**Small quadrotor with folding arms**

**Who and why**
- A robotics laboratory builds it for its own indoor flight research, about 10 a year.
- Sideways collisions wreck small quadrotors. This one's arms must fold up round its electronics after such a hit.

**Flight**
- At most 60 g ready to fly
- At most 300 mm across and 45 mm high on the ground
- 0.06 h of flight at a mean 20 W, from a 3.8 V nominal supply
- Full thrust at least twice the weight on a full charge

**Collision**
- A flat wall from any side meets a guard before it meets a propeller.
- 1 N of contact from any side starts the fold, even if the electronics notice nothing.
- It never folds in free air, full throttle included.
- The fold is complete within 0.3 s and lasts through a fall from 1.5 m.
- A hit at 1 m/s leaves no damage.
- It is opened by hand and flies again without new parts.

**Use and service**
- Dry indoor air, 10 to 30 °C
- Worn motors and propellers are changed without harming the frame.

**Must fit**
- The laboratory's battery leads: BT2.0 plug, two poles at 2 mm pitch
- USB Micro-B for loading firmware
- 2.4 GHz radio control

**Cost**
- Middle of the range: a research tool, but one that gets crashed. No special tooling.

**Making**
- A university workshop with mills, lathes, laser cutters, several kinds of 3D printer, sheet-metal tools, a composites bench and electronics assembly, plus the usual outside suppliers of boards, mouldings, castings and catalogue parts.

**Design reasoning**

**1. What the brief really loads**

At 51.3 g the weight is 0.50 N, so each rotor gives 0.126 N in hover. I design for 1.05 N in all, or 0.26 N a rotor. Falling 1.5 m takes √(2 × 1.5 / 9.81) = 0.55 s, so the fold must hold at least that long. A hit at 1 m/s brings ½ × 0.0513 × 1² = 26 mJ.

**2. Let thrust do the folding**

A servo on each arm, at some 2 g apiece, would bring the mass to about 59 g, use up the allowance, and still wait for a sensor. The rotors already push upwards 34.5 mm beyond the arm's cross hinge, the knee: 0.26 × 34.5 = 9 mN m at full thrust. I use that moment both to hold the arm open and to fold it.

**3. A vertex with 10° missing**

A plain knee hinge would fold at take-off. So each arm has four tiles round one vertex, 52 mm from the centre: two floors and two upright walls that brace the knee.
- If all four corners were 90°, the knee would stay flat until the walls lay down, and thrust could neither hold nor fold it.
- With 85° wall corners, tan(knee/2) = tan 5° / sin(wall). The knee is at its lowest, 10°, when the walls stand at 90°.
- In flight the walls lean to 110° against a printed stop, with the knee at 10.6°. Thrust presses them onto the stop. Pushed back past 90° to about 80°, where thrust overcomes the creased films, they are driven down to 7° by the same thrust while the knee rises to 70°.

No latch is needed either way. The firmware keeps the rotors running for 1 s after a blow.

**4. One hit folds all four arms**

Independent arms would leave three open. A link from each inner wall runs to a central hub, which turns 17.4° on a 2 mm stainless pin, so the frame has one degree of freedom.

**5. A bumper that is also the trigger**

A strip loop on each motor mount bends at a flexure 20 mm beyond the rotor's axis. Its pointed leg reaches back to the outer wall, about 4 mm above that wall's hinge, and sits in a groove so that it cannot skid.
- In hover the net knee moment is (0.126 − 0.06) × 34.5 = 2.3 mN m, the 0.06 N being the arm end's own weight.
- At 110° the wall feels 0.067 of this, so four arms need 0.6 mN m. That is 0.16 N at the tip, 7 mN m at the flexure and about 0.3 N on a bumper struck head-on, 22.6 mm off the flexure.
- Two degrees, or 0.8 mm at the bumper, bring the wall to its dead centre. At 6° the leg meets a block on the mount, and the loop then acts as a spring.

**6. Propellers inside the guard**

Against the worst flat wall the bumpers reach 26.7 mm beyond a rotor's axis. A 55 mm propeller, of 27.5 mm radius, would lift best but touch first. A larger loop would add width and put mass at the arm's end. A 40 mm one with three blades stays well inside, but its estimated 0.96 N is only 1.9 times the weight. So I take 46 mm, with two flatter blades to keep the current at 8 A: 0.96 × (46/40)^(2/3) = 1.05 N at equal power. That is twice the weight of 1.05 / (2 × 9.81) = 0.0535 kg, which leaves the changes still to come 2.2 g; thrust, current and final mass are still to be measured.

**7. Hinges without pins**

Pins in all 24 hinges would mean dozens of tiny parts with play. Each frame tile is instead two 0.3 mm phenolic skins, two 0.17 mm adhesive sheets on PET carriers and one 0.025 mm PET film: 0.965 mm in all. The film alone crosses the hinges.
- Skins end 0.9 mm from a hinge line that folds 110°, and 0.5 mm from the knee. Both leave about 0.25 mm between skins when folded.
- Windows in the two long hinges soften them.
- The film between the walls takes the knee moment in compression: in a full-throttle climb, about 0.14 N × 34.5 mm / 4.9 mm = 1 N. Teeth on both walls support it, and the surplus 10° of film is pleated into a rib.

**8. Motors and their mounts**

Coreless 7 × 20 mm motors drive the propellers directly. Hover takes an estimated 0.6 mN m against 0.8 mN m lasting; full throttle is for bursts. The mount tilts 10° to the outer floor, which leaves the rotor within 1° of upright. The motor is pushed into a 6.97 mm bore from below, up to two claws that take its thrust. Hot-melt in the windows backs the fit and peels off for a motor change.

Each mount also carries a landing leg. A side knock of 10 N on its foot, 10.3 mm below the root, would put up to 91 MPa into a root of 1.9 × 2.4 mm and might break it. The root is therefore 2.5 × 3 mm, which brings this down to about 43 MPa, against some 60 MPa for cured resin.

**9. Electronics, supply and leads**

The 400 mAh LiHV cell hangs under the base, 2.8 mm clear of the ground, on hook-and-loop tape. Folded, the robot lands on it with up to 0.0513 × 9.81 × 1.5 = 0.75 J, and a crushed cell can burn: a springy skid from the base must take that blow, beside the cell so that this still peels off downwards. It may use the 8 mm of height to spare, and a 1.5 m drop must show that cell and base survive. At full throttle the supply's 0.055 Ω costs 8 × 0.055 = 0.44 V, so a full 4.35 V cell still gives the board 3.9 V. A high-rate cell is therefore a condition of purchase. The BT2.0 plug is the switch, with an 8 A fuse behind it. Controller and receiver sit above the hub on a four-post support. The 0.6 mm motor leads cross to the board in slack arcs, so that folding does not pull on the solder.

**How the pieces are made**

Ten a year pays for no mould.
- **Frame and triggers:** laser-cut as whole sheets, laminated flat on pins, then cut free. Every frame tile must therefore lie flat in one blank, and the frame's core is slit into one field for each hinge. The glass-epoxy trigger sheets must be milled under extraction instead: a laser chars them and gives off harmful fumes.
- **Base plate:** two skins and one adhesive sheet, laser-cut.
- **Mounts, stops, braces, support:** printed in resin; the mount's bore is drilled and reamed.
- **Pin:** turned and grooved for a DIN 6799 clip.
- **Controller:** four-layer FR4 board.
- **Bought:** motors, propellers, cell, receiver, plug pair, clip, hook-and-loop tape.

**Assembly and service**

1. Laminate the frame blank and the base; fit the pin.
2. Stick each arm down on two locating pins, crease the hinges, and glue the pleats with the outer floor on a 10° gauge.
3. Fit the clip, check that one arm moves all four, and glue in the stops.
4. Brace the triggers and glue them into their mounts. Slide the mounts on, and glue the last brace with the tip resting in its groove.
5. Push in the motors, fit support and boards, then the cell, and the propellers last.

Cell, propellers and motors come off again. A torn hinge means a new frame.

**Check against the brief**

| Target | Verdict |
|---|---|
| 60 g | Met: 51.3 g |
| 300 mm across, 45 mm high | Met: about 260 mm corner to corner, about 37 mm |
| 0.06 h at 20 W, 3.8 V | Met on paper: 1.2 Wh of 1.52 Wh |
| Thrust twice the weight | Not shown: an estimated 1.05 N is 1.05 / (0.0513 × 9.81) = 2.09 times, only 4% to spare, and about 1.8 at half charge. Thrust must be measured, and mass must come off if it falls short. The changes still to come may add no more than 2.2 g |
| Guard before propeller | Met at first contact: 26.7 against 23 mm. In a hard hit at the worst heading the loop may give more than these 3.7 mm, and the blades then touch. The reshaped loop must keep its reach and be tested for this at 1 m/s |
| 1 N starts the fold from any side | Missed: 0.3 N head-on, but the lever falls nearly to zero when the wall stands almost along the bumper's 45° facet. The flexure must move sideways, away from the bumper, and the loop's corners shift to suit, until every heading has over 15 mm of lever: full throttle raises the 7 mN m to 7 × 0.14 / 0.066 = 15 mN m |
| No fold in free air | To be tested; thrust loads the stops, and the seam film is the weak link |
| Folded in 0.3 s, held through a 1.5 m fall | To be tested; 0.15 s estimated, with 1 s of run-on. The folded rotors stand 60° from upright and still lift half their thrust, so at hover thrust the fall takes √(2 × 1.5 / (0.5 × 9.81)) = 0.78 s, and longer above it; full thrust would even hold the folded robot up. The firmware must therefore cap the run-on at hover thrust |
| No damage at 1 m/s | Missed on paper: I estimate 92 MPa in the skins at 0.67 m/s and 175 MPa at 1.2 m/s, so about 144 MPa at 1 m/s, which phenolic would not bear. The trigger skins must be glass-epoxy with lengthwise fibres, their thickness worked out to spare the mount |
| Opened by hand, no new parts | To be tested: a fold uses nothing up, but a hard hit may crack the skins, as above |
| 10 to 30 °C | To be tested over a whole flight at 30 °C: the resin mount softens near 55 °C, and even hover puts about 0.8 W of heat into each winding. If the mount gets that warm, it needs a more heat-resistant resin |
| Motor and propeller change | Met: both pull off, though a motor's two leads must be unsoldered from the board |
| BT2.0, Micro-B, 2.4 GHz | Met |
| Cost | Not costed: parts, boards and hours for ten must be priced before release; no moulds needed |

**Crashes it can't yet take**

The model that follows lacks three changes: the skid, the flexure's new place with its reshaped loop, and the glass-epoxy trigger skins. All three hold up its release.

design.py (build123d, millimetres) builds the pieces and their assembly, and ends with product, the parts list, where each made piece names the folder of its shop programs. Its other words: bodies: what moves as one, the first standing still; joins: how the copies of a body hold; joints: a tree, each at 0 in the pose drawn; stops: copies that meet at the end of a range; loops: pins that close a linkage; cables: drawn only; order: each copy with the way it comes from, and how far; show: about six seconds of the product at work; yearly: how many are made in a year; spec: the ratings, loads, sizes and flows of such a product; drives: what moves each axis; balances: it walks, flies, swims or balances. Part 1 of 2:

FILE: design.py
"""Quadrotor with an origami frame that its own thrust folds round the electronics after a collision."""

from collections import namedtuple
from math import acos, asin, atan, cos, degrees, radians, sin, tan

from build123d import *


# The laminate: skin, bond, film, bond, skin. Each layer is one sheet, with its hinge gaps cut out;
# the sheets are stacked flat on pins, pressed, and cut free in one go, and the frame is then folded up from that blank.
SKIN = 0.3
BOND = 0.17
FILM = 0.025
STIFFENER = 0.2  # transparency film in the trigger's flexure
HALF = SKIN + BOND + FILM / 2
WIDE_GAP, NARROW_GAP = 0.9, 0.5  # from a hinge line to the skins, which stay 0.25 apart in folds of 110 and 70 degrees
CREASE = 0.05  # the film is as long as the flat gap, and is creased sharp on the hinge line, about which it then turns
RELIEF = 0.6  # off the tiles' corners at the vertex
FILM_CLEAR = 2.7  # the film is cut away so far round the vertex
WEB_LAP = 0.6  # the bare film of a hinge runs square so far past the gap
# The core fills every tile. Slits under the skins part it into one field for each hinge, so that no field closes round a vertex.
# Each field has more grip between its bonds than its hinge has strength
PARTING, PARTING_AT, KNEE_FIELD, SEAM_FIELD, HUB_FIELD = 0.15, 4, 14, 7, 16
FRAME_SHEET, TRIGGER_SHEET, STRIP_PITCH = (180, 180), (170, 50), 8  # the sheets of the frame, and those of the four triggers
SHEET_PIN_D, SHEET_PIN_INSET = 3, 6  # a pin near each corner of a sheet
KEY_HOLE = 1.2  # for the stop's pegs and for locating pins; one keys the mount's glue

# An arm: x outward along its inner hinge, z = 0 in the film of its inner floor
ARMS = range(4)
DECK = 15  # that film above the floor
VERTEX = 52  # where the four hinges meet
ARM_START = 22
ROTOR_REACH = 34.5  # from the vertex along the outer floor
SECTOR = 85  # of each wall at the vertex
WEDGE = 180 - 2 * SECTOR  # bare film between the walls of the flat blank, which is pleated out
TRIM = 13  # the inner wall's top edge points at the centre
FLIGHT = 110  # the walls on their stops
FOLDED = 70  # the outer floor on its stop
MOUNT_TILT = 10
FLOOR_W, KNEE_W, TIP_W = 10.5, 15, 4.5
KNEE_START, KNEE_RAMP, KNEE_END = 43, 2.5, 3
WAIST = (8, 9)  # where the outer floor's taper starts: along, across
OUTER_L = 29
STEP_R, KNEE_R, WAIST_R, HUMP_R = 1.5, 3, 4, 2.5
WALL_H = 9
HUMP_H, HUMP_FROM, HUMP_TO, HUMP_FOOT = 10.6, 2.6, 6, 7.5
WALL_WAIST, WALL_TIP = (10.4, 5.3), 2.5
INNER_WINDOW, OUTER_WINDOW = (34, 43), (7, 15)  # the film is cut out of the long hinges here, which softens them
# The seam between the walls carries the thrust's moment in compression, 1 N at most. Teeth of both walls
# take turns in holding its film, which leaves 0.4 of it free, good for 1.6 N
SEAM_START, TOOTH_W, TOOTH_PITCH, TOOTH_GAP, TEETH = 2, 1.4, 1.7, 0.2, 4
SEAM_END = SEAM_START + (TEETH - 1) * TOOTH_PITCH + TOOTH_W
GROOVE_AT, GROOVE_W, GROOVE_FOOT = 8.7, 1.8, 2.4  # in the outer wall's inner skin: its edge keeps the trigger's tip from skidding
STOP_PEGS = [(-4, y) for y in (-2.4, -5.6)]  # from the vertex
ARM_PINS = [(x, -6) for x in (25, 35)]  # two pins hold each arm in line on the ground tile while it is stuck down
MOUNT_KEY_AT = (19, -3.2)

# The coupler
LINK_L, LINK_END, LINK_HEEL, LINK_THROAT = 36, 2.6, (3.4, 14.3), (6, 5)
LINK_HINGE = 23  # where its hinge on the wall starts
LINK_WAIST = 18
HUB_IN, HUB_OUT = 5.8, 13  # its hinge on the hub
HUB_PLAY, SPOKE_END = 0.6, 2
PIN_D, PIN_HEAD_D, PIN_HEAD_H, PIN_PLAY = 2, 4, 0.6, 0.2
CLIP_GROOVE_D, CLIP_GROOVE_W, CLIP_D, CLIP_T = 1.5, 0.5, 4, 0.4  # for a DIN 6799 clip, size 1.5
PIN_END, PIN_CHAMFER = 0.8, 0.15

# The ground tile
GROUND_END, GROUND_LIP = 41, 1
HOLLOW_R, HOLLOW_ANGLE = 27, 37
GROUND_TOP = -HALF - BOND
GROUND_T = 2 * SKIN + BOND
GROUND_BOTTOM = GROUND_TOP - GROUND_T

# The joint stop, the pleat, and the tab of film that stands on the inner wall beside it
STOP_L, STOP_W, STOP_H, STOP_WALL, STOP_BACK = 6, 7, 5.5, 1, 1.8
STOP_PAD, STOP_RELIEF = 1.5, 0.5  # only the top of each face bears, so that 0.1 of play makes about a degree
PEG_D, PEG_L = 1, 0.8
PLEAT_T = 4 * FILM  # its two leaves and the glue between them
TAB_AT, TAB_TOP, TAB_FOOT, TAB_TIP = 4, 7, 1, (3.5, 6.5)
TAB_FLAP, TAB_WEB, TAB_CREASE, TAB_NOTCH = 1.2, 4, 0.1, 0.6

# The motor mount, in post-cured resin: z along the motor, 0 where the outer floor's film meets its axis
CUP_D, CUP_TOP, CUP_BOTTOM = 9, 0.9, -11
CUP_BORE, CUP_LEAD_IN = 6.97, 0.3  # reamed, a push fit on the 7 mm motor can
CLAW_ARC, CLAW_T, CLAW_BORE, CLAW_CLEAR = 36, 0.6, 5, 0.1  # the motor is pushed up against two claws, which take its thrust
WINDOW_W, WINDOW_TOP, WINDOW_BOTTOM, WINDOW_R = 6.2, -3.2, -9.2, 0.5
BEAD_H, BEAD_T = 3, 1.3  # hot-melt in each window backs the push fit, and peels off when a worn motor is changed
TONGUE_L, TONGUE_T, TONGUE_W, TONGUE_IN = 16, 1.2, 2.9, -1.5
JAW_L, JAW_T = 14, 0.8
SLOT_PLAY = 0.2  # in the fork and the lug: the laminate lies on one cheek, and glue fills the other side
STRUT_T, STRUT_W, STRUT_REACH = 1, 1.4, 12.5
LEG_W, LEG_ROOT, LEG_T, LEG_TOE, LEG_BOTTOM = 3, 2.5, 1, 1.4, -21.3  # to bear a hard landing, and a side knock of 10 N
LUG_END, LUG_W, LUG_FLOOR = 10, 3.6, 0.8
# The trigger's stop, at the tongue's end: the leg lands on a block, and its heel on a sill
BLOCK_L, BLOCK_W, BLOCK_TOP = 4, 3.5, 1
SILL_L, SILL_OUT, SILL_PLAY = 2, 0.3, 0.3

# The trigger, in the mount's frame
STRIP_H, STRIP_MID = 4.5, -0.6
ROOT_START, TRIGGER_HINGE = 5, 20
SHORT_FACET, LONG_FACET, MID_FACET, TRIGGER_LEG = 13, 24, 15.5, 54.9
FACETS = (SHORT_FACET, LONG_FACET, MID_FACET, SHORT_FACET, TRIGGER_LEG)
CORNERS = (70, 65, 35, 48)
CORNER_GAP = 0.5
FLEXURE = 4  # the bonds leave so much of the stiffener free under the skins: 0.3 % of strain at the stop, 1.7 % in a crash
SLOT_L, SLOT_W, SLOT_AT = 3.2, 1, 3.8
SLIT_L, SLIT_W, SLIT_AT = 2.6, 0.5, 2.8  # in the skins beside the hinge
POINT_L, POINT_H, TAPER_L = 12, 0.8, 26
HEEL_AT, HEEL_H = 14, 1.3  # from the tip. With its heel on the sill the leg is a strut, and the loop a spring that takes the crash
BRACE_L, BRACE_T, BRACE_R = 6, 1.2, 7
TENON_W, TENON_H, TENON_L = 1.4, 0.8, 1  # glued in the slots, flush with the outer skin
TRIGGER_SWING = 6  # 2 degrees, or 0.8 at the bumper, push the wall to its dead centre; at its stop the trigger has pushed it to 47

# Bought: 7 x 20 coreless motor with a 1 mm shaft, z = 0 at its front face
MOTOR_D, MOTOR_L, MOTOR_TOP = 7, 20, 2.4
SHAFT_D, SHAFT_OUT = 1, 5.5
CAN_WALL, CAP_L, CAP_SPIGOT = 0.35, 1, 1.5
MAGNET_D, MAGNET_L, TUBE_D, NECK_L = 4.9, 12.5, 2.4, 2
BUSH_D, BUSH_L, BUSH_PLAY = 1.8, 1.5, 0.04
COIL_D, COIL_WALL, COIL_L, COMMUTATOR_D, COMMUTATOR_L = 6, 0.4, 14.5, 1.5, 2.2

# Bought: 46 mm two-blade propeller
PROP_GAP, PROP_HUB_D, PROP_HUB_H, PROP_DOME, PROP_BORE = 1, 5.8, 10.5, 4, 0.99
BLADE_LIFT, BLADE_CAMBER = 0.8, 0.06
BLADE = ((1.8, 6.6, 58, 0.8), (7, 8.8, 33, 0.7), (12.3, 9, 22, 0.6), (17.5, 7.4, 16, 0.5), (22.8, 5, 13, 0.4))  # radius, chord, pitch angle, thickness
PROP_POSE = (67, 58, 83, 97)

# The electronics: x across the controller, y away from its USB socket
BOARD_TURN = -45
POST_R, POST_ANGLE, POST_W, POST_T = 24.5, 40, 4.4, 3
SUPPORT_TOP, SUPPORT_T, SUPPORT_BAR, SUPPORT_DECK = 10, 2, 4.5, 9
POST_PEG_D, POST_PEG_L = 1.4, 0.7
PEG_PLAY = 0.4  # holes of 1.8, ISO 273 coarse, take all four printed pegs at once; glue fills the play
TAPE_R = 0.8
BOARD_TAPE, BOARD_TAPE_T = (20, 8), 2  # foam tape, thick enough for the largest USB Micro-B plug to pass over the support
BOARD_W, BOARD_L, BOARD_T, BOARD_R = 22, 33, 1, 1
BOARD_Z = SUPPORT_TOP + BOARD_TAPE_T
LEAD_HOLE, CELL_HOLE, PAD_X = 0.7, 1.2, 9.6  # solder holes
MOTOR_PADS = [((x, plus), (x, minus)) for x, plus, minus in ((PAD_X, 3.6, 5.6), (-PAD_X, 12, 14), (-PAD_X, 9, 7), (PAD_X, -2.6, -4.6))]
CELL_PADS = ((5.8, -14.4), (9, -14.4))  # plus, minus
MOTOR_LEAD, CELL_LEAD, ANTENNA = 0.6, 1.6, 0.5
GRIP_H, GRIP_WALL = 1.5, 0.65  # hot-melt round the leads keeps their bending off the solder
RECEIVER_PADS = [(PAD_X, y) for y in (13, 11, 9)]  # signal, 3 V, ground
RECEIVER_W, RECEIVER_L, RECEIVER_T, RECEIVER_AT = 12, 15, 0.8, (-5, -9)
RECEIVER_TAPE, RECEIVER_TAPE_T = (10, 4), 3
RECEIVER_TAPE_AT = (-5, -7.2)  # on bare board, between the TVS array and the resistors
RX_SOCKET, RX_SOCKET_AT, RX_PLUG_L, RX_PITCH = (6, 4, 3), (-2.5, 5.5), 4, 1.5  # JST ZH, three poles
ANTENNA_AT, ANTENNA_H = (-1.5, -4.5), 1.3
RECEIVER_PARTS = ((-1, 0, 4, 4, 0.9), (3.6, 0.5, 2.5, 3.2, 0.8), (-4.6, 0.5, 1, 1.8, 0.6), (3.6, 5, 3, 2.5, 1.5), (*ANTENNA_AT, 3, 2.6, ANTENNA_H), (*RX_SOCKET_AT, *RX_SOCKET))  # x, y, width, length, height
RECEIVER_Z = BOARD_Z + BOARD_T + RECEIVER_TAPE_T
CELL_L, CELL_W, CELL_T, CELL_R, CELL_END_R = 35, 20, 8, 2.5, 0.8  # it hangs under the base in flight
CELL_VOLTS = 3.8  # a high-rate LiHV cell, 4.35 V when full, which then leaves the motors their rated 3.7 V at full throttle
LOOP_PAD_L, HOOK_PAD_L, FASTENER_W, FASTENER_T = 28, 11, 16, 1.4  # the cell peels off for charging, and its loop pad covers the pin's head
CELL_Z = GROUND_BOTTOM - 2 * FASTENER_T - CELL_T
PLUG_AT, PLUG_PITCH = (-12, -28, -7), 2  # BT2.0, keyed by two chamfers
PLUG_L, PLUG_W, PLUG_H, PLUG_IN, PLUG_WALL = 8, 4.8, 3.2, 4, 0.7


def sind(a): return sin(radians(a))
def cosd(a): return cos(radians(a))
def tand(a): return tan(radians(a))
def polar(r, a): return Vector(r * cosd(a), r * sind(a))


def linkage(wall):
    """For the walls' angle: the outer floor's rise, the fold between the walls, the hub's turn, the links' rise, their fold on the wall."""
    knee = 2 * degrees(atan(tand(90 - SECTOR) / sind(wall)))
    seam = 2 * degrees(atan(cosd(SECTOR) / tand(wall)))
    hub = degrees(atan(tand(TRIM) * cosd(wall)))
    rise = degrees(asin(sind(TRIM) * sind(wall)))
    fold = -degrees(acos(sind(hub) * sind(TRIM) + cosd(hub) * cosd(TRIM) * cosd(wall)))
    return knee, seam, hub, rise, fold


KNEE, SEAM, HUB_TURN, LINK_RISE, LINK_FOLD = linkage(FLIGHT)
WALL_FOLDED = degrees(asin(tand(90 - SECTOR) / tand(FOLDED / 2)))

# A hinge in the flat blank: x of its line runs along it, with its first tile on -y and its second on +y.
# The film crosses the gap along the spans, and stands at the angle in flight.
Hinge = namedtuple("Hinge", "line tiles spans angle gap wedge", defaults=[0])
AT_CENTRE, AT_VERTEX, AT_TRIM = Pos(0, 0), Pos(VERTEX, 0), Rot(0, 0, TRIM)
HINGES = {
    "Inner hinge film": Hinge(AT_CENTRE, ("Inner floor", "Inner wall"), [(ARM_START, INNER_WINDOW[0]), (INNER_WINDOW[1], VERTEX - FILM_CLEAR)], FLIGHT, WIDE_GAP),
    "Outer hinge film": Hinge(AT_VERTEX, ("Outer floor", "Outer wall"), [(FILM_CLEAR, OUTER_WINDOW[0]), (OUTER_WINDOW[1], OUTER_L)], FLIGHT, WIDE_GAP),
    "Knee hinge film": Hinge(AT_VERTEX * Rot(0, 0, -90), ("Inner floor", "Outer floor"), [(FILM_CLEAR, KNEE_W)], KNEE, NARROW_GAP),
    "Wall hinge film": Hinge(AT_VERTEX * Rot(0, 0, SECTOR), ("Outer wall", "Inner wall"), [(SEAM_START, SEAM_END)], SEAM, NARROW_GAP, WEDGE),
    "Link hinge film": Hinge(AT_TRIM, ("Inner wall", "Link"), [(LINK_HINGE, LINK_L)], LINK_FOLD, WIDE_GAP),
    "Hub hinge film": Hinge(AT_TRIM * Rot(0, 0, 90), ("Link", "Hub"), [(HUB_IN, HUB_OUT)], LINK_RISE, NARROW_GAP),
}


# ---------------------------------------------------------------- outlines of the tiles

def near(sketch, point):
    return sketch.vertices().sort_by_distance((*point, 0))[0]


def ground_outline():
    corners = [Vector(GROUND_END, -FLOOR_W), Vector(GROUND_END, GROUND_LIP), polar(HOLLOW_R, HOLLOW_ANGLE)]
    with BuildSketch() as tile:
        Polygon(*[p.rotate(Axis.Z, 90 * k) for k in ARMS for p in corners], align=None)
        Circle((PIN_D + PIN_PLAY) / 2, mode=Mode.SUBTRACT)
        with PolarLocations(POST_R, 4, POST_ANGLE):
            Circle((POST_PEG_D + PEG_PLAY) / 2, mode=Mode.SUBTRACT)
        with PolarLocations(0, len(ARMS)), Locations(*ARM_PINS):
            Circle(KEY_HOLE / 2, mode=Mode.SUBTRACT)
    return tile.sketch


def arm_pad_outline():
    with BuildSketch() as pad:
        Polygon((ARM_START, -FLOOR_W), (KNEE_START - KNEE_RAMP, -FLOOR_W), (KNEE_START - KNEE_RAMP, -WIDE_GAP), (ARM_START, -WIDE_GAP), align=None)
        with Locations(*ARM_PINS):
            Circle(KEY_HOLE / 2, mode=Mode.SUBTRACT)
    return pad.sketch


def inner_floor_outline():
    end = VERTEX - NARROW_GAP
    with BuildSketch() as tile:
        Polygon((ARM_START, -WIDE_GAP), (ARM_START, -FLOOR_W), (KNEE_START - KNEE_RAMP, -FLOOR_W), (KNEE_START, -KNEE_W), (end, -KNEE_W), (end, -WIDE_GAP), align=None)
        chamfer(near(tile, (end, -WIDE_GAP)), RELIEF)
        fillet(near(tile, (KNEE_START, -KNEE_W)), STEP_R)
        with Locations(*[(VERTEX + x, y) for x, y in STOP_PEGS], *ARM_PINS):
            Circle(KEY_HOLE / 2, mode=Mode.SUBTRACT)
    return tile.sketch


def outer_floor_outline():
    waist = (WAIST[0], -WAIST[1])
    with BuildSketch() as tile:
        Polygon((NARROW_GAP, -WIDE_GAP), (NARROW_GAP, -KNEE_W), (KNEE_END, -KNEE_W), waist, (OUTER_L, -TIP_W), (OUTER_L, -WIDE_GAP), align=None)
        chamfer(near(tile, (NARROW_GAP, -WIDE_GAP)), RELIEF)
        fillet(near(tile, (KNEE_END, -KNEE_W)), KNEE_R)
        fillet(near(tile, waist), WAIST_R)
        with Locations(MOUNT_KEY_AT):
            Circle(KEY_HOLE / 2, mode=Mode.SUBTRACT)
    return tile.sketch


def seam_edge(height):
    """How far from the vertex a wall's edge lies at that height, beside the hinge between the walls."""
    return height / tand(SECTOR) + NARROW_GAP / sind(SECTOR)


def teeth(first):
    """Every second tooth of the seam, for a hinge line that runs along x."""
    with BuildSketch() as row:
        with Locations(*[(SEAM_START + i * TOOTH_PITCH, TOOTH_GAP if first else -TOOTH_GAP) for i in range(first, TEETH, 2)]):
            Rectangle(TOOTH_W, NARROW_GAP, align=(Align.MIN, Align.MIN if first else Align.MAX))
    return row.sketch


def inner_wall_outline():
    drop = WIDE_GAP / cosd(TRIM)
    corner = (VERTEX - seam_edge(WIDE_GAP), WIDE_GAP)
    with BuildSketch() as tile:
        Polygon((ARM_START, WIDE_GAP), corner, (VERTEX - seam_edge(WALL_H), WALL_H), ((WALL_H + drop) / tand(TRIM), WALL_H), (ARM_START, ARM_START * tand(TRIM) - drop), align=None)
        chamfer(near(tile, corner), RELIEF)
        add(AT_VERTEX * Rot(0, 0, SECTOR + WEDGE) * teeth(1))
    return tile.sketch


def outer_wall_outline():
    corner = (seam_edge(WIDE_GAP), WIDE_GAP)
    with BuildSketch() as tile:
        Polygon(corner, (OUTER_L, WIDE_GAP), (OUTER_L, WALL_TIP), WALL_WAIST, (HUMP_TO, HUMP_H), (HUMP_FROM, HUMP_H), (seam_edge(HUMP_FOOT), HUMP_FOOT), align=None)
        chamfer(near(tile, corner), RELIEF)
        fillet([near(tile, (HUMP_FROM, HUMP_H)), near(tile, (HUMP_TO, HUMP_H))], HUMP_R)
        fillet(near(tile, WALL_WAIST), WAIST_R)
        add(Rot(0, 0, SECTOR) * teeth(0))
    return tile.sketch


def groove_outline():
    with BuildSketch() as groove:
        with Locations((GROOVE_AT, GROOVE_FOOT)):
            RectangleRounded(GROOVE_W, HUMP_H - GROOVE_FOOT, RELIEF, align=Align.MIN)
    return groove.sketch


def grooved_wall_outline():
    with BuildSketch() as tile:
        add(outer_wall_outline())
        add(groove_outline(), mode=Mode.SUBTRACT)
    return tile.sketch


def link_outline():
    with BuildSketch() as tile:
        Polygon((NARROW_GAP, HUB_IN), LINK_THROAT, (LINK_WAIST, WIDE_GAP), (LINK_L, WIDE_GAP), (LINK_L, LINK_END), LINK_HEEL, (NARROW_GAP, HUB_OUT), align=None)
    return tile.sketch


def hub_outline():
    spoke = [Vector(HUB_IN - HUB_PLAY, NARROW_GAP), Vector(HUB_OUT, NARROW_GAP), Vector(HUB_OUT, SPOKE_END), Vector(LINK_THROAT) - Vector(0, HUB_PLAY)]
    with BuildSketch() as tile:
        Polygon(*[p.rotate(Axis.Z, 90 * k) for k in ARMS for p in spoke], align=None)
        Circle((PIN_D + PIN_PLAY) / 2, mode=Mode.SUBTRACT)
    return tile.sketch


# Each tile's outline, and where it lies in the flat blank
BLANK = {
    "Inner floor": (inner_floor_outline, AT_CENTRE),
    "Inner wall": (inner_wall_outline, AT_CENTRE),
    "Outer floor": (outer_floor_outline, AT_VERTEX),
    "Outer wall": (outer_wall_outline, AT_VERTEX),
    "Link": (link_outline, AT_TRIM),
    "Hub": (hub_outline, AT_TRIM),
}


def flat_tile(name):
    outline, place = BLANK[name]
    return place * outline()


def partings():
    """The corners of each slit between the core's fields, in one arm of the flat blank and in the hub beside its spoke."""
    slits = [[Vector(VERTEX + way * x, side * y) for x, y in ((0, 0), (PARTING_AT, PARTING_AT), (reach, PARTING_AT), (reach, edge))]
             for reach, side, edge in ((KNEE_FIELD, -1, KNEE_W), (SEAM_FIELD, 1, HUMP_H)) for way in (1, -1)]
    slits.append([Vector(x, x * tand(TRIM / 2)) for x in (ARM_START - RELIEF, VERTEX - SEAM_FIELD)])
    slits.append([polar(HUB_FIELD, TRIM), polar(HUB_FIELD, TRIM) + polar(HUB_OUT, TRIM + 90)])
    slits.append([Vector(0, 0), polar(HUB_IN - HUB_PLAY / 2, TRIM + 90)])
    return slits


def leaf_outline(hinge, tile):
    """The part of a tile's core that belongs to the hinge, in the flat blank."""
    with BuildSketch() as core:
        add(flat_tile(tile))
        with BuildLine():
            for slit in (*partings(), [p.rotate(Axis.Z, 90) for p in partings()[-1]]):
                Polyline(*slit)
        trace(line_width=PARTING, mode=Mode.SUBTRACT)
    middle = (hinge.line * Pos(sum(hinge.spans[0]) / 2, 0)).position
    return min(core.faces(), key=lambda face: face.distance_to(middle))


def strip_outline(start, end, slots=(), slits=()):
    """A length of the trigger's strip along x, with the slots that take the tenons of its corner braces."""
    with BuildSketch() as tile:
        with Locations((start, 0)):
            Rectangle(end - start, STRIP_H, align=(Align.MIN, Align.CENTER))
        for places, size in ((slots, (SLOT_L, SLOT_W)), (slits, (SLIT_L, SLIT_W))):
            for x in places:
                with Locations((x, 0)):
                    SlotOverall(*size, mode=Mode.SUBTRACT)
    return tile.sketch


ROOT_L = TRIGGER_HINGE - ROOT_START


def facet_outline(length): return strip_outline(CORNER_GAP, length - CORNER_GAP, [SLOT_AT, length - SLOT_AT])


def trigger_leg_outline():
    top, heel = STRIP_H / 2, TRIGGER_LEG - HEEL_AT
    with BuildSketch() as tile:
        Polygon((CORNER_GAP, -top), (TRIGGER_LEG - TAPER_L, -top), (heel, -HEEL_H), (heel, 0),
                (TRIGGER_LEG, -POINT_H / 2), (TRIGGER_LEG, POINT_H / 2), (TRIGGER_LEG - POINT_L, top), (CORNER_GAP, top), align=None)
        with Locations((SLOT_AT, 0)):
            SlotOverall(SLOT_L, SLOT_W, mode=Mode.SUBTRACT)
    return tile.sketch


# ---------------------------------------------------------------- layers of the laminate

def ply(outline, thickness):
    with BuildPart() as layer:
        extrude(outline, amount=thickness, dir=(0, 0, 1))
    return layer.part


def make_ground_skin(): return ply(ground_outline(), SKIN)
def make_ground_bond(): return ply(ground_outline(), BOND)
def make_arm_bond(): return ply(arm_pad_outline(), BOND)
def make_inner_floor_skin(): return ply(inner_floor_outline(), SKIN)
def make_inner_floor_bond(): return ply(inner_floor_outline(), BOND)
def make_outer_floor_skin(): return ply(outer_floor_outline(), SKIN)
def make_outer_floor_bond(): return ply(outer_floor_outline(), BOND)
def make_inner_wall_skin(): return ply(inner_wall_outline(), SKIN)
def make_inner_wall_bond(): return ply(inner_wall_outline(), BOND)
def make_outer_wall_skin(): return ply(outer_wall_outline(), SKIN)
def make_outer_wall_bond(): return ply(outer_wall_outline(), BOND)
def make_grooved_wall_skin(): return ply(grooved_wall_outline(), SKIN)
def make_grooved_wall_bond(): return ply(grooved_wall_outline(), BOND)
def make_link_skin(): return ply(link_outline(), SKIN)
def make_link_bond(): return ply(link_outline(), BOND)
def make_hub_skin(): return ply(hub_outline(), SKIN)
def make_hub_bond(): return ply(hub_outline(), BOND)
def make_trigger_root_skin(): return ply(strip_outline(0, ROOT_L - CORNER_GAP, slits=[ROOT_L - SLIT_AT]), SKIN)
def make_trigger_root_bond(): return ply(strip_outline(0, ROOT_L - FLEXURE / 2), BOND)
def make_hinge_facet_skin(): return ply(strip_outline(CORNER_GAP, SHORT_FACET - CORNER_GAP, [SHORT_FACET - SLOT_AT], [SLIT_AT]), SKIN)
def make_hinge_facet_bond(): return ply(strip_outline(FLEXURE / 2, SHORT_FACET - CORNER_GAP, [SHORT_FACET - SLOT_AT]), BOND)
def make_short_facet_skin(): return ply(facet_outline(SHORT_FACET), SKIN)
def make_short_facet_bond(): return ply(facet_outline(SHORT_FACET), BOND)
def make_long_facet_skin(): return ply(facet_outline(LONG_FACET), SKIN)
def make_long_facet_bond(): return ply(facet_outline(LONG_FACET), BOND)
def make_middle_facet_skin(): return ply(facet_outline(MID_FACET), SKIN)
def make_middle_facet_bond(): return ply(facet_outline(MID_FACET), BOND)
def make_trigger_leg_skin(): return ply(trigger_leg_outline(), SKIN)
def make_trigger_leg_bond(): return ply(trigger_leg_outline(), BOND)


def make_trigger_stiffener():
    return ply(strip_outline(0, ROOT_L + SHORT_FACET - CORNER_GAP, [ROOT_L + SHORT_FACET - SLOT_AT]), STIFFENER)


def hinge_film(hinge):
    """A field of the core. The hinge line is x; one leaf lies on -y, the other is creased up from +y."""
    web = hinge.gap + WEB_LAP
    with BuildPart() as film:
        for start, end in hinge.spans:
            with BuildLine(Plane.YZ.offset(start)):
                FilletPolyline((-web, 0), (0, 0), (web * cosd(hinge.angle), web * sind(hinge.angle)), radius=CREASE + FILM / 2)
            with BuildSketch(Plane.XZ.offset(web)):
                with Locations((start, 0)):
                    Rectangle(end - start, FILM, align=(Align.MIN, Align.CENTER))
            sweep()
        for tile, wedge, angle in zip(hinge.tiles, (0, hinge.wedge), (0, hinge.angle)):
            leaf = Rot(angle, 0, 0) * (hinge.line * Rot(0, 0, wedge)).inverse() * leaf_outline(hinge, tile)
            extrude(leaf, amount=FILM / 2, both=True)
        # the pleat: the wedge is folded double and glued, and stands between the teeth as a rib that bears on both walls if the film gives
        if hinge.wedge:
            with BuildSketch(Plane.XZ.rotated((hinge.angle / 2, 0, 0))):
                Polygon((SEAM_START, 0), *[(x, -x * tand(hinge.wedge / 2)) for x in (SEAM_START, SEAM_END)], (SEAM_END, 0), align=None)
            extrude(amount=PLEAT_T / 2, both=True)
    return film.part


def make_inner_hinge_film(): return hinge_film(HINGES["Inner hinge film"])
def make_outer_hinge_film(): return hinge_film(HINGES["Outer hinge film"])
def make_knee_hinge_film(): return hinge_film(HINGES["Knee hinge film"])
def make_wall_hinge_film(): return hinge_film(HINGES["Wall hinge film"])
def make_link_hinge_film(): return hinge_film(HINGES["Link hinge film"])
def make_hub_hinge_film(): return hinge_film(HINGES["Hub hinge film"])


# The trigger's line from its hinge round the corners to its tip, and a plane on each facet: x along it, y up, z into the loop
HEADINGS = [-sum(CORNERS[:i]) for i in range(len(FACETS))]
LOOP = [Vector(TRIGGER_HINGE, 0, STRIP_MID)]
for length, heading in zip(FACETS, HEADINGS):
    LOOP.append(LOOP[-1] + polar(length, heading))
ROOT_PLANE = Plane((ROOT_START, 0, STRIP_MID), x_dir=(1, 0, 0), z_dir=(0, -1, 0))
FACET_PLANES = [Plane(p, x_dir=polar(1, h), z_dir=polar(1, h - 90)) for p, h in zip(LOOP, HEADINGS)]


def make_trigger_core():
    """One film from the root to the tip, creased at the four corners."""
    with BuildPart() as core:
        with BuildLine():
            FilletPolyline(ROOT_PLANE.origin, *LOOP[1:-1], FACET_PLANES[-1].from_local_coords((BRACE_L, 0)), radius=CREASE + FILM / 2)
        with BuildSketch(Plane.YZ.offset(ROOT_START)):
            with Locations((0, STRIP_MID)):
                Rectangle(FILM, STRIP_H)
        sweep()
        extrude(FACET_PLANES[-1] * trigger_leg_outline(), amount=FILM / 2, both=True)
        slots = [*[(plane, SLOT_AT) for plane in FACET_PLANES[1:]], *[(plane, l - SLOT_AT) for plane, l in zip(FACET_PLANES[:-1], FACETS)]]
        with BuildSketch(*[plane.shift_origin(plane.from_local_coords((x, 0))) for plane, x in slots]):
            SlotOverall(SLOT_L, SLOT_W)
        extrude(amount=FILM, both=True, mode=Mode.SUBTRACT)
    return core.part


# The tab's fin lies in xy: x down the wall, y out from it. A flap, by which it is stuck on, and a web are creased up from two of its edges.
TAB_FIN = [Vector(-TAB_TOP, TAB_CREASE + FILM), Vector(-TAB_FOOT, TAB_CREASE + FILM), Vector(TAB_TIP)]
TAB_FLAPS = [(*TAB_FIN[:2], TAB_FLAP, True), (TAB_FIN[2], TAB_FIN[0], TAB_WEB, False)]  # edge, height, square or pointed


def flap_outline(length, height, square):
    """A flap's corners: along its edge, and up from the crease."""
    a, b = TAB_NOTCH, length - TAB_NOTCH
    return [(a, 0), (b, 0), (b, height), (a, height)] if square else [(a, 0), (b, 0), (a, height)]


def make_film_tab():
    with BuildPart() as tab:
        with BuildSketch():
            Polygon(*TAB_FIN, align=None)
        extrude(amount=FILM)
        for a, b, height, square in TAB_FLAPS:
            along, length = (b - a).normalized(), (b - a).length
            out, centre = along.cross(Vector(0, 0, 1)), a + Vector(0, 0, TAB_CREASE + FILM)
            with BuildSketch(Plane(a, x_dir=along, z_dir=out)):
                with Locations((TAB_NOTCH, 0)):
                    Rectangle(length - 2 * TAB_NOTCH, FILM, align=Align.MIN)
            revolve(axis=Axis(centre, -along), revolution_arc=90)
            with BuildSketch(Plane(centre + out * TAB_CREASE, x_dir=along, z_dir=out)):
                Polygon(*flap_outline(length, height, square), align=None)
            extrude(amount=FILM)
    return tab.part


# ---------------------------------------------------------------- printed pieces

def brace(turn):
    """Holds one corner of a trigger's loop from the inside. The corner is at the origin, and the strip comes in along x."""
    into = polar(1, -turn - 90) * BRACE_T
    inner = Vector(-BRACE_T * tand(turn / 2), -BRACE_T)
    with BuildPart() as corner:
        with BuildSketch() as plan:
            Polygon((0, 0), (-BRACE_L, 0), (-BRACE_L, -BRACE_T), inner, polar(BRACE_L, -turn) + into, polar(BRACE_L, -turn), align=None)
            fillet(near(plan, (inner.X, inner.Y)), BRACE_R)
        extrude(amount=STRIP_H / 2, both=True)
        # both tenons point the same way, so that the brace goes straight into the corner
        with BuildSketch():
            out = Vector(tand(turn / 2), 1) * TENON_L
            for along in (polar(1, 180), polar(1, -turn)):
                a, b = along * (SLOT_AT - TENON_W / 2), along * (SLOT_AT + TENON_W / 2)
                Polygon(a, b, b + out, a + out, align=None)
        extrude(amount=TENON_H / 2, both=True)
    return corner.part


def make_first_brace(): return brace(CORNERS[0])
def make_second_brace(): return brace(CORNERS[1])
def make_third_brace(): return brace(CORNERS[2])
def make_fourth_brace(): return brace(CORNERS[3])


def make_joint_stop():
    """The origin is the vertex. The leaning side stops the inner wall in flight, the leaning front stops the folded outer floor."""
    top = HALF + STOP_H
    face = lambda angle, z: (z * cosd(angle) - HALF) / sind(angle)
    relieved = lambda angle: [(face(angle, HALF) - STOP_RELIEF, HALF), *[(face(angle, z), z) for z in (top - STOP_PAD, top)]]
    with BuildPart() as stop:
        with BuildSketch(Plane.XZ):
            Polygon((-STOP_L, HALF), *relieved(FOLDED), (-STOP_L, top), align=None)
        extrude(amount=STOP_W)
        with BuildSketch(Plane.YZ):
            Polygon((-STOP_W, HALF), *relieved(FLIGHT), (-STOP_W, top), align=None)
        extrude(amount=STOP_L, both=True, mode=Mode.INTERSECT)
        with BuildSketch(Plane.YZ.offset(-STOP_BACK)):
            floor = HALF + STOP_WALL
            Polygon((-STOP_W, floor), (face(FLIGHT, floor) - STOP_RELIEF - STOP_WALL, floor), (face(FLIGHT, top) - STOP_WALL, top), (-STOP_W, top), align=None)
        extrude(amount=-STOP_L, mode=Mode.SUBTRACT)
        with Locations(*[(x, y, HALF) for x, y in STOP_PEGS]):
            Cylinder(PEG_D / 2, PEG_L, align=(Align.CENTER, Align.CENTER, Align.MAX))
    return stop.part


TRIGGER_BACK = HALF + STIFFENER + BOND  # from the core to the outer face, where the stiffener lies


def window():
    with BuildSketch(Plane.XZ) as opening:
        with Locations((0, (WINDOW_TOP + WINDOW_BOTTOM) / 2)):
            RectangleRounded(WINDOW_W, WINDOW_TOP - WINDOW_BOTTOM, WINDOW_R)
    return opening.sketch


def make_motor_mount():
    """A windowed cup with two claws, a fork for the outer floor, a strut, a landing leg, and a slotted lug and a stop for the trigger."""
    r, jaw = CUP_D / 2, -HALF - SLOT_PLAY
    floor = Plane.XY.rotated((0, -MOUNT_TILT, 0))
    seat = OUTER_L - ROTOR_REACH
    lug_bottom = STRIP_MID - STRIP_H / 2 - LUG_FLOOR
    swung = Pos(LOOP[0]) * Rot(0, 0, -TRIGGER_SWING) * Pos(-LOOP[0])
    heel = Plane(swung * FACET_PLANES[-1].location * Pos(TRIGGER_LEG - HEEL_AT, 0, HALF))
    with BuildPart() as mount:
        # the trigger's stop stands on the outer floor
        with Locations(heel), Locations((0, BLOCK_TOP)):
            Box(BLOCK_L, STRIP_H, BLOCK_W, align=(Align.CENTER, Align.MAX, Align.MIN))
        with Locations(heel), Locations((SILL_PLAY, -SILL_PLAY, BLOCK_W)):
            Box(SILL_L, STRIP_H, BLOCK_W + 2 * HALF + SILL_OUT, align=(Align.MIN, Align.MAX, Align.MAX))
        split(bisect_by=floor.offset(HALF))
        # cup
        with BuildSketch(Plane.XY.offset(CUP_BOTTOM)):
            Circle(r)
        extrude(amount=CUP_TOP - CUP_BOTTOM)
        # fork
        with BuildSketch(Plane(floor.from_local_coords((0, TONGUE_IN)), x_dir=floor.x_dir, z_dir=(0, -1, 0))):
            Polygon((-TONGUE_L, HALF), (seat, HALF), (seat, jaw), (-JAW_L, jaw), (-JAW_L, jaw - JAW_T), (0, jaw - JAW_T),
                    (0, HALF), (-r, HALF + TONGUE_T), (-TONGUE_L, HALF + TONGUE_T), align=None)
        extrude(amount=TONGUE_W)
        # strut
        head = floor.from_local_coords((-STRUT_REACH, 0, jaw - JAW_T / 2))
        foot = (-CUP_BORE / 2 + STRUT_T, WINDOW_BOTTOM - STRUT_T)
        with BuildSketch(Plane.XZ.offset(-TONGUE_IN)):
            Polygon((head.X, head.Z), foot, (foot[0], foot[1] + STRUT_W), (head.X + STRUT_W, head.Z), align=None)
        extrude(amount=STRUT_T)
        # landing leg
        with BuildSketch(Plane.XZ):
            with BuildLine():
                hip = -r + LEG_T / 2
                inner = ThreePointArc((hip, CUP_BOTTOM), (hip - LEG_TOE / 4, (CUP_BOTTOM + LEG_BOTTOM) / 2), (hip - LEG_TOE, LEG_BOTTOM))
                outer = ThreePointArc(*[inner @ t - Vector(LEG_ROOT + t * (LEG_T - LEG_ROOT), 0) for t in (0, 0.5, 1)])
                Line(outer @ 1, inner @ 1)
                Polyline(outer @ 0, (hip, WINDOW_TOP), inner @ 0)
            make_face()
        extrude(amount=LEG_W / 2, both=True)
        # lug
        with Locations((0, (TRIGGER_BACK + SLOT_PLAY - HALF) / 2, lug_bottom)):
            Box(LUG_END, LUG_W, CUP_TOP - lug_bottom, align=(Align.MIN, Align.CENTER, Align.MIN))
        with Locations((ROOT_START, -HALF, lug_bottom + LUG_FLOOR)):
            Box(LUG_END, HALF + TRIGGER_BACK + SLOT_PLAY, 2 * STRIP_H, align=Align.MIN, mode=Mode.SUBTRACT)
        # windows, and the bore for a 7 mm motor can with its lead-in
        extrude(window(), amount=CUP_D, both=True, mode=Mode.SUBTRACT)
        with BuildSketch(Plane.XZ):
            bore, lead = CUP_BORE / 2, CUP_LEAD_IN
            Polygon((0, CUP_BOTTOM), (bore + lead, CUP_BOTTOM), (bore, CUP_BOTTOM + lead), (bore, STRIP_H), (0, STRIP_H), align=None)
        revolve(axis=Axis.Z, mode=Mode.SUBTRACT)
        # claws
        for turn in (0, 180):
            with BuildSketch(Plane.XZ.rotated((0, 0, turn - CLAW_ARC / 2))):
                post, lip, top = MOTOR_D / 2 + CLAW_CLEAR, CLAW_BORE / 2, MOTOR_TOP + CLAW_T
                Polygon((post, CUP_TOP), (r, CUP_TOP), (r, MOTOR_TOP), (r - CLAW_T, top), (lip, top), (lip, MOTOR_TOP), (post, MOTOR_TOP), align=None)
            revolve(axis=Axis.Z, revolution_arc=CLAW_ARC)
    return mount.part


def make_support():
    """A square frame on four posts, which carries the controller above the coupler."""
    side = (2 * POST_R + POST_T + POST_W) * sind(45)
    with BuildPart() as support:
        with BuildSketch(Plane.XY.offset(SUPPORT_TOP)):
            Rectangle(side, side, rotation=45)
            Rectangle(2 * POST_R + POST_T, 2 * POST_R + POST_T, mode=Mode.INTERSECT)
            Rectangle(side - 2 * SUPPORT_BAR, side - 2 * SUPPORT_BAR, rotation=45, mode=Mode.SUBTRACT)
            Rectangle(side, SUPPORT_DECK, rotation=45)
        extrude(amount=-SUPPORT_T)
        with BuildSketch(Plane.XY.offset(GROUND_TOP)):
            with PolarLocations(POST_R, 4):
                Rectangle(POST_T, POST_W)
        extrude(amount=SUPPORT_TOP - GROUND_TOP)
        with BuildSketch(Plane.XY.offset(GROUND_TOP)):
            with PolarLocations(POST_R, 4):
                Circle(POST_PEG_D / 2)
        extrude(amount=-POST_PEG_L)
    return support.part


# ---------------------------------------------------------------- pin, pads and controller

PIN_GROOVE = HALF + PIN_PLAY / 2 - GROUND_BOTTOM  # from the head to the clip
PIN_L = PIN_GROOVE + CLIP_GROOVE_W + PIN_END


def make_coupler_pin():
    with BuildPart() as pin:
        Cylinder(PIN_HEAD_D / 2, PIN_HEAD_H, align=(Align.CENTER, Align.CENTER, Align.MAX))
        Cylinder(PIN_D / 2, PIN_L, align=(Align.CENTER, Align.CENTER, Align.MIN))
        chamfer(pin.edges().sort_by(Axis.Z)[-1], PIN_CHAMFER)
        with BuildSketch(Plane.XY.offset(PIN_GROOVE)):
            Circle(PIN_D)
            Circle(CLIP_GROOVE_D / 2, mode=Mode.SUBTRACT)
        extrude(amount=CLIP_GROOVE_W, mode=Mode.SUBTRACT)
    return pin.part


def tape(width, length, thickness):
    with BuildPart() as pad:
        with BuildSketch():
            RectangleRounded(width, length, TAPE_R)
        extrude(amount=thickness)
    return pad.part


def make_controller_tape(): return tape(*BOARD_TAPE, BOARD_TAPE_T)
def make_receiver_tape(): return tape(*RECEIVER_TAPE, RECEIVER_TAPE_T)


def make_controller():
    with BuildPart() as board:
        with BuildSketch():
            RectangleRounded(BOARD_W, BOARD_L, BOARD_R)
            with Locations(*[p for pair in MOTOR_PADS for p in pair], *RECEIVER_PADS):
                Circle(LEAD_HOLE / 2, mode=Mode.SUBTRACT)
            with Locations(*CELL_PADS):
                Circle(CELL_HOLE / 2, mode=Mode.SUBTRACT)
        extrude(amount=BOARD_T)
    return board.part


# ---------------------------------------------------------------- bought pieces

def turned(*profile):
    """A piece of revolution about z, from its (radius, z) corners."""
    with BuildPart() as piece:
        with BuildSketch(Plane.XZ):
            Polygon(*profile, align=None)
        revolve(axis=Axis.Z)
    return piece.part


def ring(outer, inner, top, bottom):
    return turned((inner / 2, bottom), (outer / 2, bottom), (outer / 2, top), (inner / 2, top))


CAN_END, MAGNET_END = CAP_L - MOTOR_L, -NECK_L - MAGNET_L
COIL_END = -NECK_L - COIL_L + CAN_WALL


def make_motor_can():
    r, wall = MOTOR_D / 2, CAN_WALL
    return turned((BUSH_D / 2, 0), (BUSH_D / 2, MAGNET_END), (TUBE_D / 2, MAGNET_END), (TUBE_D / 2, -2 * wall), (r - wall, -2 * wall), (r - wall, CAN_END), (r, CAN_END), (r, -wall), (r - wall, 0))


def make_motor_magnet(): return ring(MAGNET_D, TUBE_D, -NECK_L, MAGNET_END)
def make_motor_bush(): return ring(BUSH_D, SHAFT_D + BUSH_PLAY, 0, -BUSH_L)


def make_motor_brush_cap():
    r, seat = MOTOR_D / 2, CAN_END + CAP_SPIGOT
    return turned((0, -MOTOR_L), (r - CAN_WALL, -MOTOR_L), (r, CAN_END), (r - CAN_WALL, CAN_END), (r - CAN_WALL, seat), (MAGNET_D / 2, seat), (MAGNET_D / 2, CAN_END), (0, CAN_END))


def make_motor_rotor():
    """Shaft, cup winding and commutator."""
    s, c, end = SHAFT_D / 2, COIL_D / 2, COIL_END - COMMUTATOR_L
    return turned((0, CAN_END + BUSH_PLAY), (s, CAN_END + BUSH_PLAY), (s, end), (COMMUTATOR_D / 2, end), (COMMUTATOR_D / 2, COIL_END), (c, COIL_END), (c, -NECK_L), (c - COIL_WALL, -NECK_L),
                  (c - COIL_WALL, COIL_END + CAP_L), (s, COIL_END + CAP_L), (s, SHAFT_OUT), (0, SHAFT_OUT))


def propeller(hand):
    """hand 1 turns anticlockwise seen from above, -1 clockwise."""
    with BuildPart() as blade:
        for radius, chord, pitch, thickness in BLADE:
            trailing = (radius, -hand * chord * cosd(pitch) / 2, BLADE_LIFT)
            with BuildSketch(Plane(trailing, x_dir=(0, hand * cosd(pitch), sind(pitch)), z_dir=(hand, 0, 0))):
                with BuildLine():
                    ThreePointArc((0, 0), (chord / 2, BLADE_CAMBER * chord + thickness / 2), (chord, 0))
                    ThreePointArc((chord, 0), (chord / 2, BLADE_CAMBER * chord - thickness / 2), (0, 0))
                make_face()
        loft()
    with BuildPart() as prop:
        with BuildSketch(Plane.XZ):
            with Locations((0, PROP_HUB_H - PROP_DOME)):
                Ellipse(PROP_HUB_D / 2, PROP_DOME)
                Rectangle(PROP_HUB_D, PROP_HUB_H - PROP_DOME, align=(Align.CENTER, Align.MAX))
            split(bisect_by=Plane.YZ)
        revolve(axis=Axis.Z)
        with PolarLocations(0, 2):
            add(blade.part)
        Cylinder(PROP_BORE / 2, SHAFT_OUT - PROP_GAP, align=(Align.CENTER, Align.CENTER, Align.MIN), mode=Mode.SUBTRACT)
    return prop.part


def make_propeller_ccw(): return propeller(1)
def make_propeller_cw(): return propeller(-1)


def make_clip():
    with BuildPart() as clip:
        with BuildSketch():
            Circle(CLIP_D / 2)
            Circle(CLIP_GROOVE_D / 2, mode=Mode.SUBTRACT)
            Rectangle(CLIP_D, 0.85 * CLIP_GROOVE_D, align=(Align.MIN, Align.CENTER), mode=Mode.SUBTRACT)
        extrude(amount=CLIP_T)
    return clip.part


def make_cell():
    with BuildPart() as cell:
        Box(CELL_L, CELL_W, CELL_T, align=(Align.CENTER, Align.CENTER, Align.MIN))
        fillet(cell.edges().filter_by(Axis.X), CELL_R)
        fillet(cell.faces().filter_by(Axis.X).edges(), CELL_END_R)
    return cell.part


def make_hook_pad(): return tape(HOOK_PAD_L, FASTENER_W, FASTENER_T)
def make_loop_pad(): return tape(LOOP_PAD_L, FASTENER_W, FASTENER_T)

def make_motor_bead():
    """Lies on the can and on the sill of a window."""
    with BuildPart() as bead:
        with BuildSketch(Plane.XZ):
            with Locations((MOTOR_D / 2, WINDOW_BOTTOM)):
                Ellipse(BEAD_T, BEAD_H)
                Rectangle(2 * BEAD_T, 2 * BEAD_H, align=Align.MIN, mode=Mode.INTERSECT)
        revolve(axis=Axis.Z, revolution_arc=180)
        extrude(window(), amount=CUP_D, both=True, mode=Mode.INTERSECT)
    return bead.part


def lead_grip(pads, lead):
    pitch = (Vector(pads[0]) - Vector(pads[1])).length
    with BuildPart() as grip:
        with BuildSketch():
            SlotCenterToCenter(pitch, lead + 2 * GRIP_WALL)
        extrude(amount=GRIP_H)
        fillet(grip.faces().sort_by(Axis.Z)[-1].edges(), GRIP_WALL * 0.8)
        with GridLocations(pitch, 0, 2, 1):
            Hole(lead / 2)
    return grip.part


def make_motor_lead_grip(): return lead_grip(MOTOR_PADS[0], MOTOR_LEAD)
def make_cell_lead_grip(): return lead_grip(CELL_PADS, CELL_LEAD)


def make_receiver():
    """A module with its radio chip, crystal, lamp, bind button, antenna socket and lead socket."""
    with BuildPart() as module:
        Box(RECEIVER_W, RECEIVER_L, RECEIVER_T, align=(Align.CENTER, Align.CENTER, Align.MIN))
        for x, y, w, l, h in RECEIVER_PARTS:
            with Locations((x, y, RECEIVER_T)):
                Box(w, l, h, align=(Align.CENTER, Align.CENTER, Align.MIN))
        with Locations((RX_SOCKET_AT[0], RECEIVER_L / 2, RECEIVER_T + RX_SOCKET[2] / 2)):
            Box(RX_SOCKET[0] - 1, RX_SOCKET[1], RX_SOCKET[2] - 1, mode=Mode.SUBTRACT)
    return module.part


def make_receiver_plug():
    with BuildPart() as plug:
        Box(RX_SOCKET[0], RX_PLUG_L, RX_SOCKET[2], align=(Align.CENTER, Align.MIN, Align.CENTER))
        Box(RX_SOCKET[0] - 1, RX_SOCKET[1], RX_SOCKET[2] - 1)
    return plug.part


def plug_section():
    with BuildSketch(Plane.YZ) as section:
        Rectangle(PLUG_W, PLUG_H)
        chamfer(section.vertices().group_by(Axis.Y)[-1], PLUG_WALL)
    return section.sketch


def make_cell_plug():
    with BuildPart() as plug:
        extrude(plug_section(), amount=PLUG_IN)
        extrude(plug_section(), amount=PLUG_IN - PLUG_L)
        with Locations((PLUG_IN - PLUG_L, 0, 0)):
            Box(PLUG_WALL, PLUG_W + 2 * PLUG_WALL, PLUG_H + PLUG_WALL, align=(Align.MIN, Align.CENTER, Align.CENTER))
    return plug.part


def make_lead_socket():
    with BuildPart() as socket:
        Box(PLUG_L, PLUG_W + 2 * PLUG_WALL, PLUG_H + 2 * PLUG_WALL, align=(Align.MIN, Align.CENTER, Align.CENTER))
        chamfer(socket.edges().filter_by(Axis.X).group_by(Axis.Z)[-1], PLUG_WALL)
        extrude(plug_section(), amount=PLUG_IN, mode=Mode.SUBTRACT)
    return socket.part


# ---------------------------------------------------------------- where everything stands in flight

CENTRE = Pos(0, 0, DECK)
HUB = CENTRE * Rot(0, 0, HUB_TURN)
BOARD = CENTRE * Rot(0, 0, BOARD_TURN)
INNER_FLOOR = [CENTRE * Rot(0, 0, 90 * k) for k in ARMS]
INNER_WALL = [a * Rot(FLIGHT, 0, 0) for a in INNER_FLOOR]
OUTER_FLOOR = [a * Pos(VERTEX, 0, 0) * Rot(0, -KNEE, 0) for a in INNER_FLOOR]
OUTER_WALL = [a * Rot(FLIGHT, 0, 0) for a in OUTER_FLOOR]
LINK = [a * Rot(0, 0, HUB_TURN) * Rot(0, -LINK_RISE, 0) for a in INNER_FLOOR]
MOUNT = [a * Pos(ROTOR_REACH, 0, 0) * Rot(0, MOUNT_TILT, 0) for a in OUTER_FLOOR]
MOTOR = [a * Pos(0, 0, MOTOR_TOP) for a in MOUNT]
PROP = [a * Pos(0, 0, PROP_GAP) * Rot(0, 0, turn) for a, turn in zip(MOTOR, PROP_POSE)]
RECEIVER = BOARD * Pos(*RECEIVER_AT, RECEIVER_Z)
RX_PLUG = RECEIVER * Pos(RX_SOCKET_AT[0], RECEIVER_L / 2, RECEIVER_T + RX_SOCKET[2] / 2)
PLUG = BOARD * Pos(PLUG_AT)
PAD_Z = BOARD_Z + BOARD_T
*MOTOR_GRIPS, CELL_GRIP = (BOARD * Plane(Vector(*a, PAD_Z) / 2 + Vector(*b, PAD_Z) / 2, x_dir=Vector(a) - Vector(b), z_dir=(0, 0, 1)).location for a, b in (*MOTOR_PADS, CELL_PADS))
ROOT = [a * ROOT_PLANE.location for a in MOUNT]
FACET = [[a * plane.location for a in MOUNT] for plane in FACET_PLANES]
BRACE = [[a * Pos(p) * Rot(0, 0, h) * Pos(-HALF * tand(turn / 2), -HALF) for a in MOUNT] for p, h, turn in zip(LOOP[1:], HEADINGS, CORNERS)]
TAB = [a * Plane((VERTEX - TAB_AT, 0, -HALF), x_dir=(0, -1, 0), z_dir=(1, 0, 0)).location for a in INNER_WALL]

# x of each of these is a hinge line
KNEE_LINE = [a * Pos(VERTEX, 0, 0) * Rot(0, 0, -90) for a in INNER_FLOOR]
SEAM_LINE = [a * Rot(0, 0, SECTOR) for a in OUTER_WALL]
LINK_LINE = [a * Rot(0, 0, TRIM) for a in INNER_WALL]
HUB_LINE = [a * Rot(0, 0, 90) for a in LINK]

# Undersides of a tile's layers, from its film
SKINS, BONDS = (-HALF, HALF - SKIN), (-FILM / 2 - BOND, FILM / 2)
STIFF_SKINS, STIFF_BONDS = (-TRIGGER_BACK, SKINS[1]), (SKIN - TRIGGER_BACK, *BONDS)
STIFFENER_AT = BONDS[0] - STIFFENER


def layers(tiles, levels):
    return [tile * Pos(0, 0, z) for tile in tiles for z in levels]


def copies(piece, places):
    return [place * piece for place in places]


if __name__ == "__main__":
    assembly = Compound(children=[
        *copies(make_ground_skin(), layers([CENTRE], (GROUND_BOTTOM, GROUND_TOP - SKIN))),  # Ground skin
        CENTRE * Pos(0, 0, GROUND_BOTTOM + SKIN) * make_ground_bond(),  # Ground bond-1
        *copies(make_arm_bond(), layers(INNER_FLOOR, [GROUND_TOP])),  # Arm bond
        *copies(make_inner_floor_skin(), layers(INNER_FLOOR, SKINS)),  # Inner floor skin
        *copies(make_inner_floor_bond(), layers(INNER_FLOOR, BONDS)),  # Inner floor bond
        *copies(make_outer_floor_skin(), layers(OUTER_FLOOR, SKINS)),  # Outer floor skin
        *copies(make_outer_floor_bond(), layers(OUTER_FLOOR, BONDS)),  # Outer floor bond
        *copies(make_inner_wall_skin(), layers(INNER_WALL, SKINS)),  # Inner wall skin
        *copies(make_inner_wall_bond(), layers(INNER_WALL, BONDS)),  # Inner wall bond
        *copies(make_outer_wall_skin(), layers(OUTER_WALL, SKINS[:1])),  # Outer wall skin
        *copies(make_outer_wall_bond(), layers(OUTER_WALL, BONDS[:1])),  # Outer wall bond
        *copies(make_grooved_wall_skin(), layers(OUTER_WALL, SKINS[1:])),  # Grooved wall skin
        *copies(make_grooved_wall_bond(), layers(OUTER_WALL, BONDS[1:])),  # Grooved wall bond
        *copies(make_link_skin(), layers(LINK, SKINS)),  # Link skin
        *copies(make_link_bond(), layers(LINK, BONDS)),  # Link bond
        *copies(make_hub_skin(), layers([HUB], SKINS)),  # Hub skin
        *copies(make_hub_bond(), layers([HUB], BONDS)),  # Hub bond
        *copies(make_inner_hinge_film(), INNER_FLOOR),  # Inner hinge film
        *copies(make_outer_hinge_film(), OUTER_FLOOR),  # Outer hinge film
        *copies(make_knee_hinge_film(), KNEE_LINE),  # Knee hinge film
        *copies(make_wall_hinge_film(), SEAM_LINE),  # Wall hinge film
        *copies(make_link_hinge_film(), LINK_LINE),  # Link hinge film
        *copies(make_hub_hinge_film(), HUB_LINE),  # Hub hinge film
        *copies(make_film_tab(), TAB),  # Film tab
        *copies(make_joint_stop(), [a * Pos(VERTEX, 0, 0) for a in INNER_FLOOR]),  # Joint stop
        CENTRE * Pos(0, 0, GROUND_BOTTOM) * make_coupler_pin(),  # Coupler pin-1
        CENTRE * Pos(0, 0, GROUND_BOTTOM + PIN_GROOVE) * make_clip(),  # Clip-1
        *copies(make_motor_mount(), MOUNT),  # Motor mount
        *copies(make_trigger_core(), MOUNT),  # Trigger core
        *copies(make_trigger_stiffener(), layers(ROOT, [STIFFENER_AT])),  # Trigger stiffener
        *copies(make_trigger_root_skin(), layers(ROOT, STIFF_SKINS)),  # Trigger root skin
        *copies(make_trigger_root_bond(), layers(ROOT, STIFF_BONDS)),  # Trigger root bond
        *copies(make_hinge_facet_skin(), layers(FACET[0], STIFF_SKINS)),  # Hinge facet skin
        *copies(make_hinge_facet_bond(), layers(FACET[0], STIFF_BONDS)),  # Hinge facet bond
        *copies(make_long_facet_skin(), layers(FACET[1], SKINS)),  # Long facet skin
        *copies(make_long_facet_bond(), layers(FACET[1], BONDS)),  # Long facet bond
        *copies(make_middle_facet_skin(), layers(FACET[2], SKINS)),  # Middle facet skin
        *copies(make_middle_facet_bond(), layers(FACET[2], BONDS)),  # Middle facet bond
        *copies(make_short_facet_skin(), layers(FACET[3], SKINS)),  # Short facet skin
        *copies(make_short_facet_bond(), layers(FACET[3], BONDS)),  # Short facet bond
        *copies(make_trigger_leg_skin(), layers(FACET[4], SKINS)),  # Trigger leg skin
        *copies(make_trigger_leg_bond(), layers(FACET[4], BONDS)),  # Trigger leg bond
        *copies(make_first_brace(), BRACE[0]),  # First brace
        *copies(make_second_brace(), BRACE[1]),  # Second brace
        *copies(make_third_brace(), BRACE[2]),  # Third brace
        *copies(make_fourth_brace(), BRACE[3]),  # Fourth brace
        *copies(make_motor_can(), MOTOR),  # Motor can
        *copies(make_motor_magnet(), MOTOR),  # Motor magnet
        *copies(make_motor_bush(), layers(MOTOR, (0, MAGNET_END + BUSH_L))),  # Motor bush
        *copies(make_motor_brush_cap(), MOTOR),  # Motor brush cap
        *copies(make_motor_rotor(), MOTOR),  # Motor rotor
        *copies(make_motor_bead(), [a * Rot(0, 0, turn) for a in MOUNT for turn in (0, 180)]),  # Motor bead
        *copies(make_propeller_ccw(), PROP[0::2]),  # Propeller CCW
        *copies(make_propeller_cw(), PROP[1::2]),  # Propeller CW
        CENTRE * Rot(0, 0, POST_ANGLE) * make_support(),  # Support-1
        CENTRE * Rot(0, 0, POST_ANGLE + 45) * Pos(0, 0, SUPPORT_TOP) * make_controller_tape(),  # Controller tape-1
        BOARD * Pos(0, 0, BOARD_Z) * make_controller(),  # Controller-1
        *copies(make_motor_lead_grip(), MOTOR_GRIPS),  # Motor lead grip
        CELL_GRIP * make_cell_lead_grip(),  # Cell lead grip-1
        BOARD * Pos(*RECEIVER_TAPE_AT, PAD_Z) * make_receiver_tape(),  # Receiver tape-1
        RECEIVER * make_receiver(),  # Receiver-1
        RX_PLUG * make_receiver_plug(),  # Receiver plug-1
        *copies(make_hook_pad(), [BOARD * Pos(side * (LOOP_PAD_L - HOOK_PAD_L) / 2, 0, GROUND_BOTTOM - FASTENER_T) for side in (1, -1)]),  # Hook pad
        BOARD * Pos(0, 0, CELL_Z + CELL_T) * make_loop_pad(),  # Loop pad-1
        BOARD * Pos(0, 0, CELL_Z) * make_cell(),  # Cell-1
        PLUG * make_cell_plug(),  # Cell plug-1
        PLUG * make_lead_socket(),  # Lead socket-1
    ])


# ---------------------------------------------------------------- the product

def point(place, *local):
    return [round(v, 4) for v in (place * Pos(*local)).position]


def way(place, *local):
    return [round(v, 6) for v in ((place * Pos(*local)).position - place.position).normalized()]


def made(name, material, finish, **more):
    return {name: {"folder": name.lower().replace(" ", "_"), "material": material, "finish": finish, **more}}


TILES = ("Ground", "Inner floor", "Outer floor", "Inner wall", "Outer wall", "Grooved wall", "Link", "Hub", "Trigger root", "Hinge facet", "Long facet", "Middle facet", "Short facet", "Trigger leg")
BRACES = ("First brace", "Second brace", "Third brace", "Fourth brace")
BLACK, GREY, AMBER, YELLOW = "#1c1c1e plastic", "#38383a plastic", "#e8b312 plastic", "#f6dc0a plastic"
MOTOR_UNIT = "coreless brushed motor 7 x 20, 3.7 V 2 A 54000 rpm, reversible, anticlockwise with white on plus"
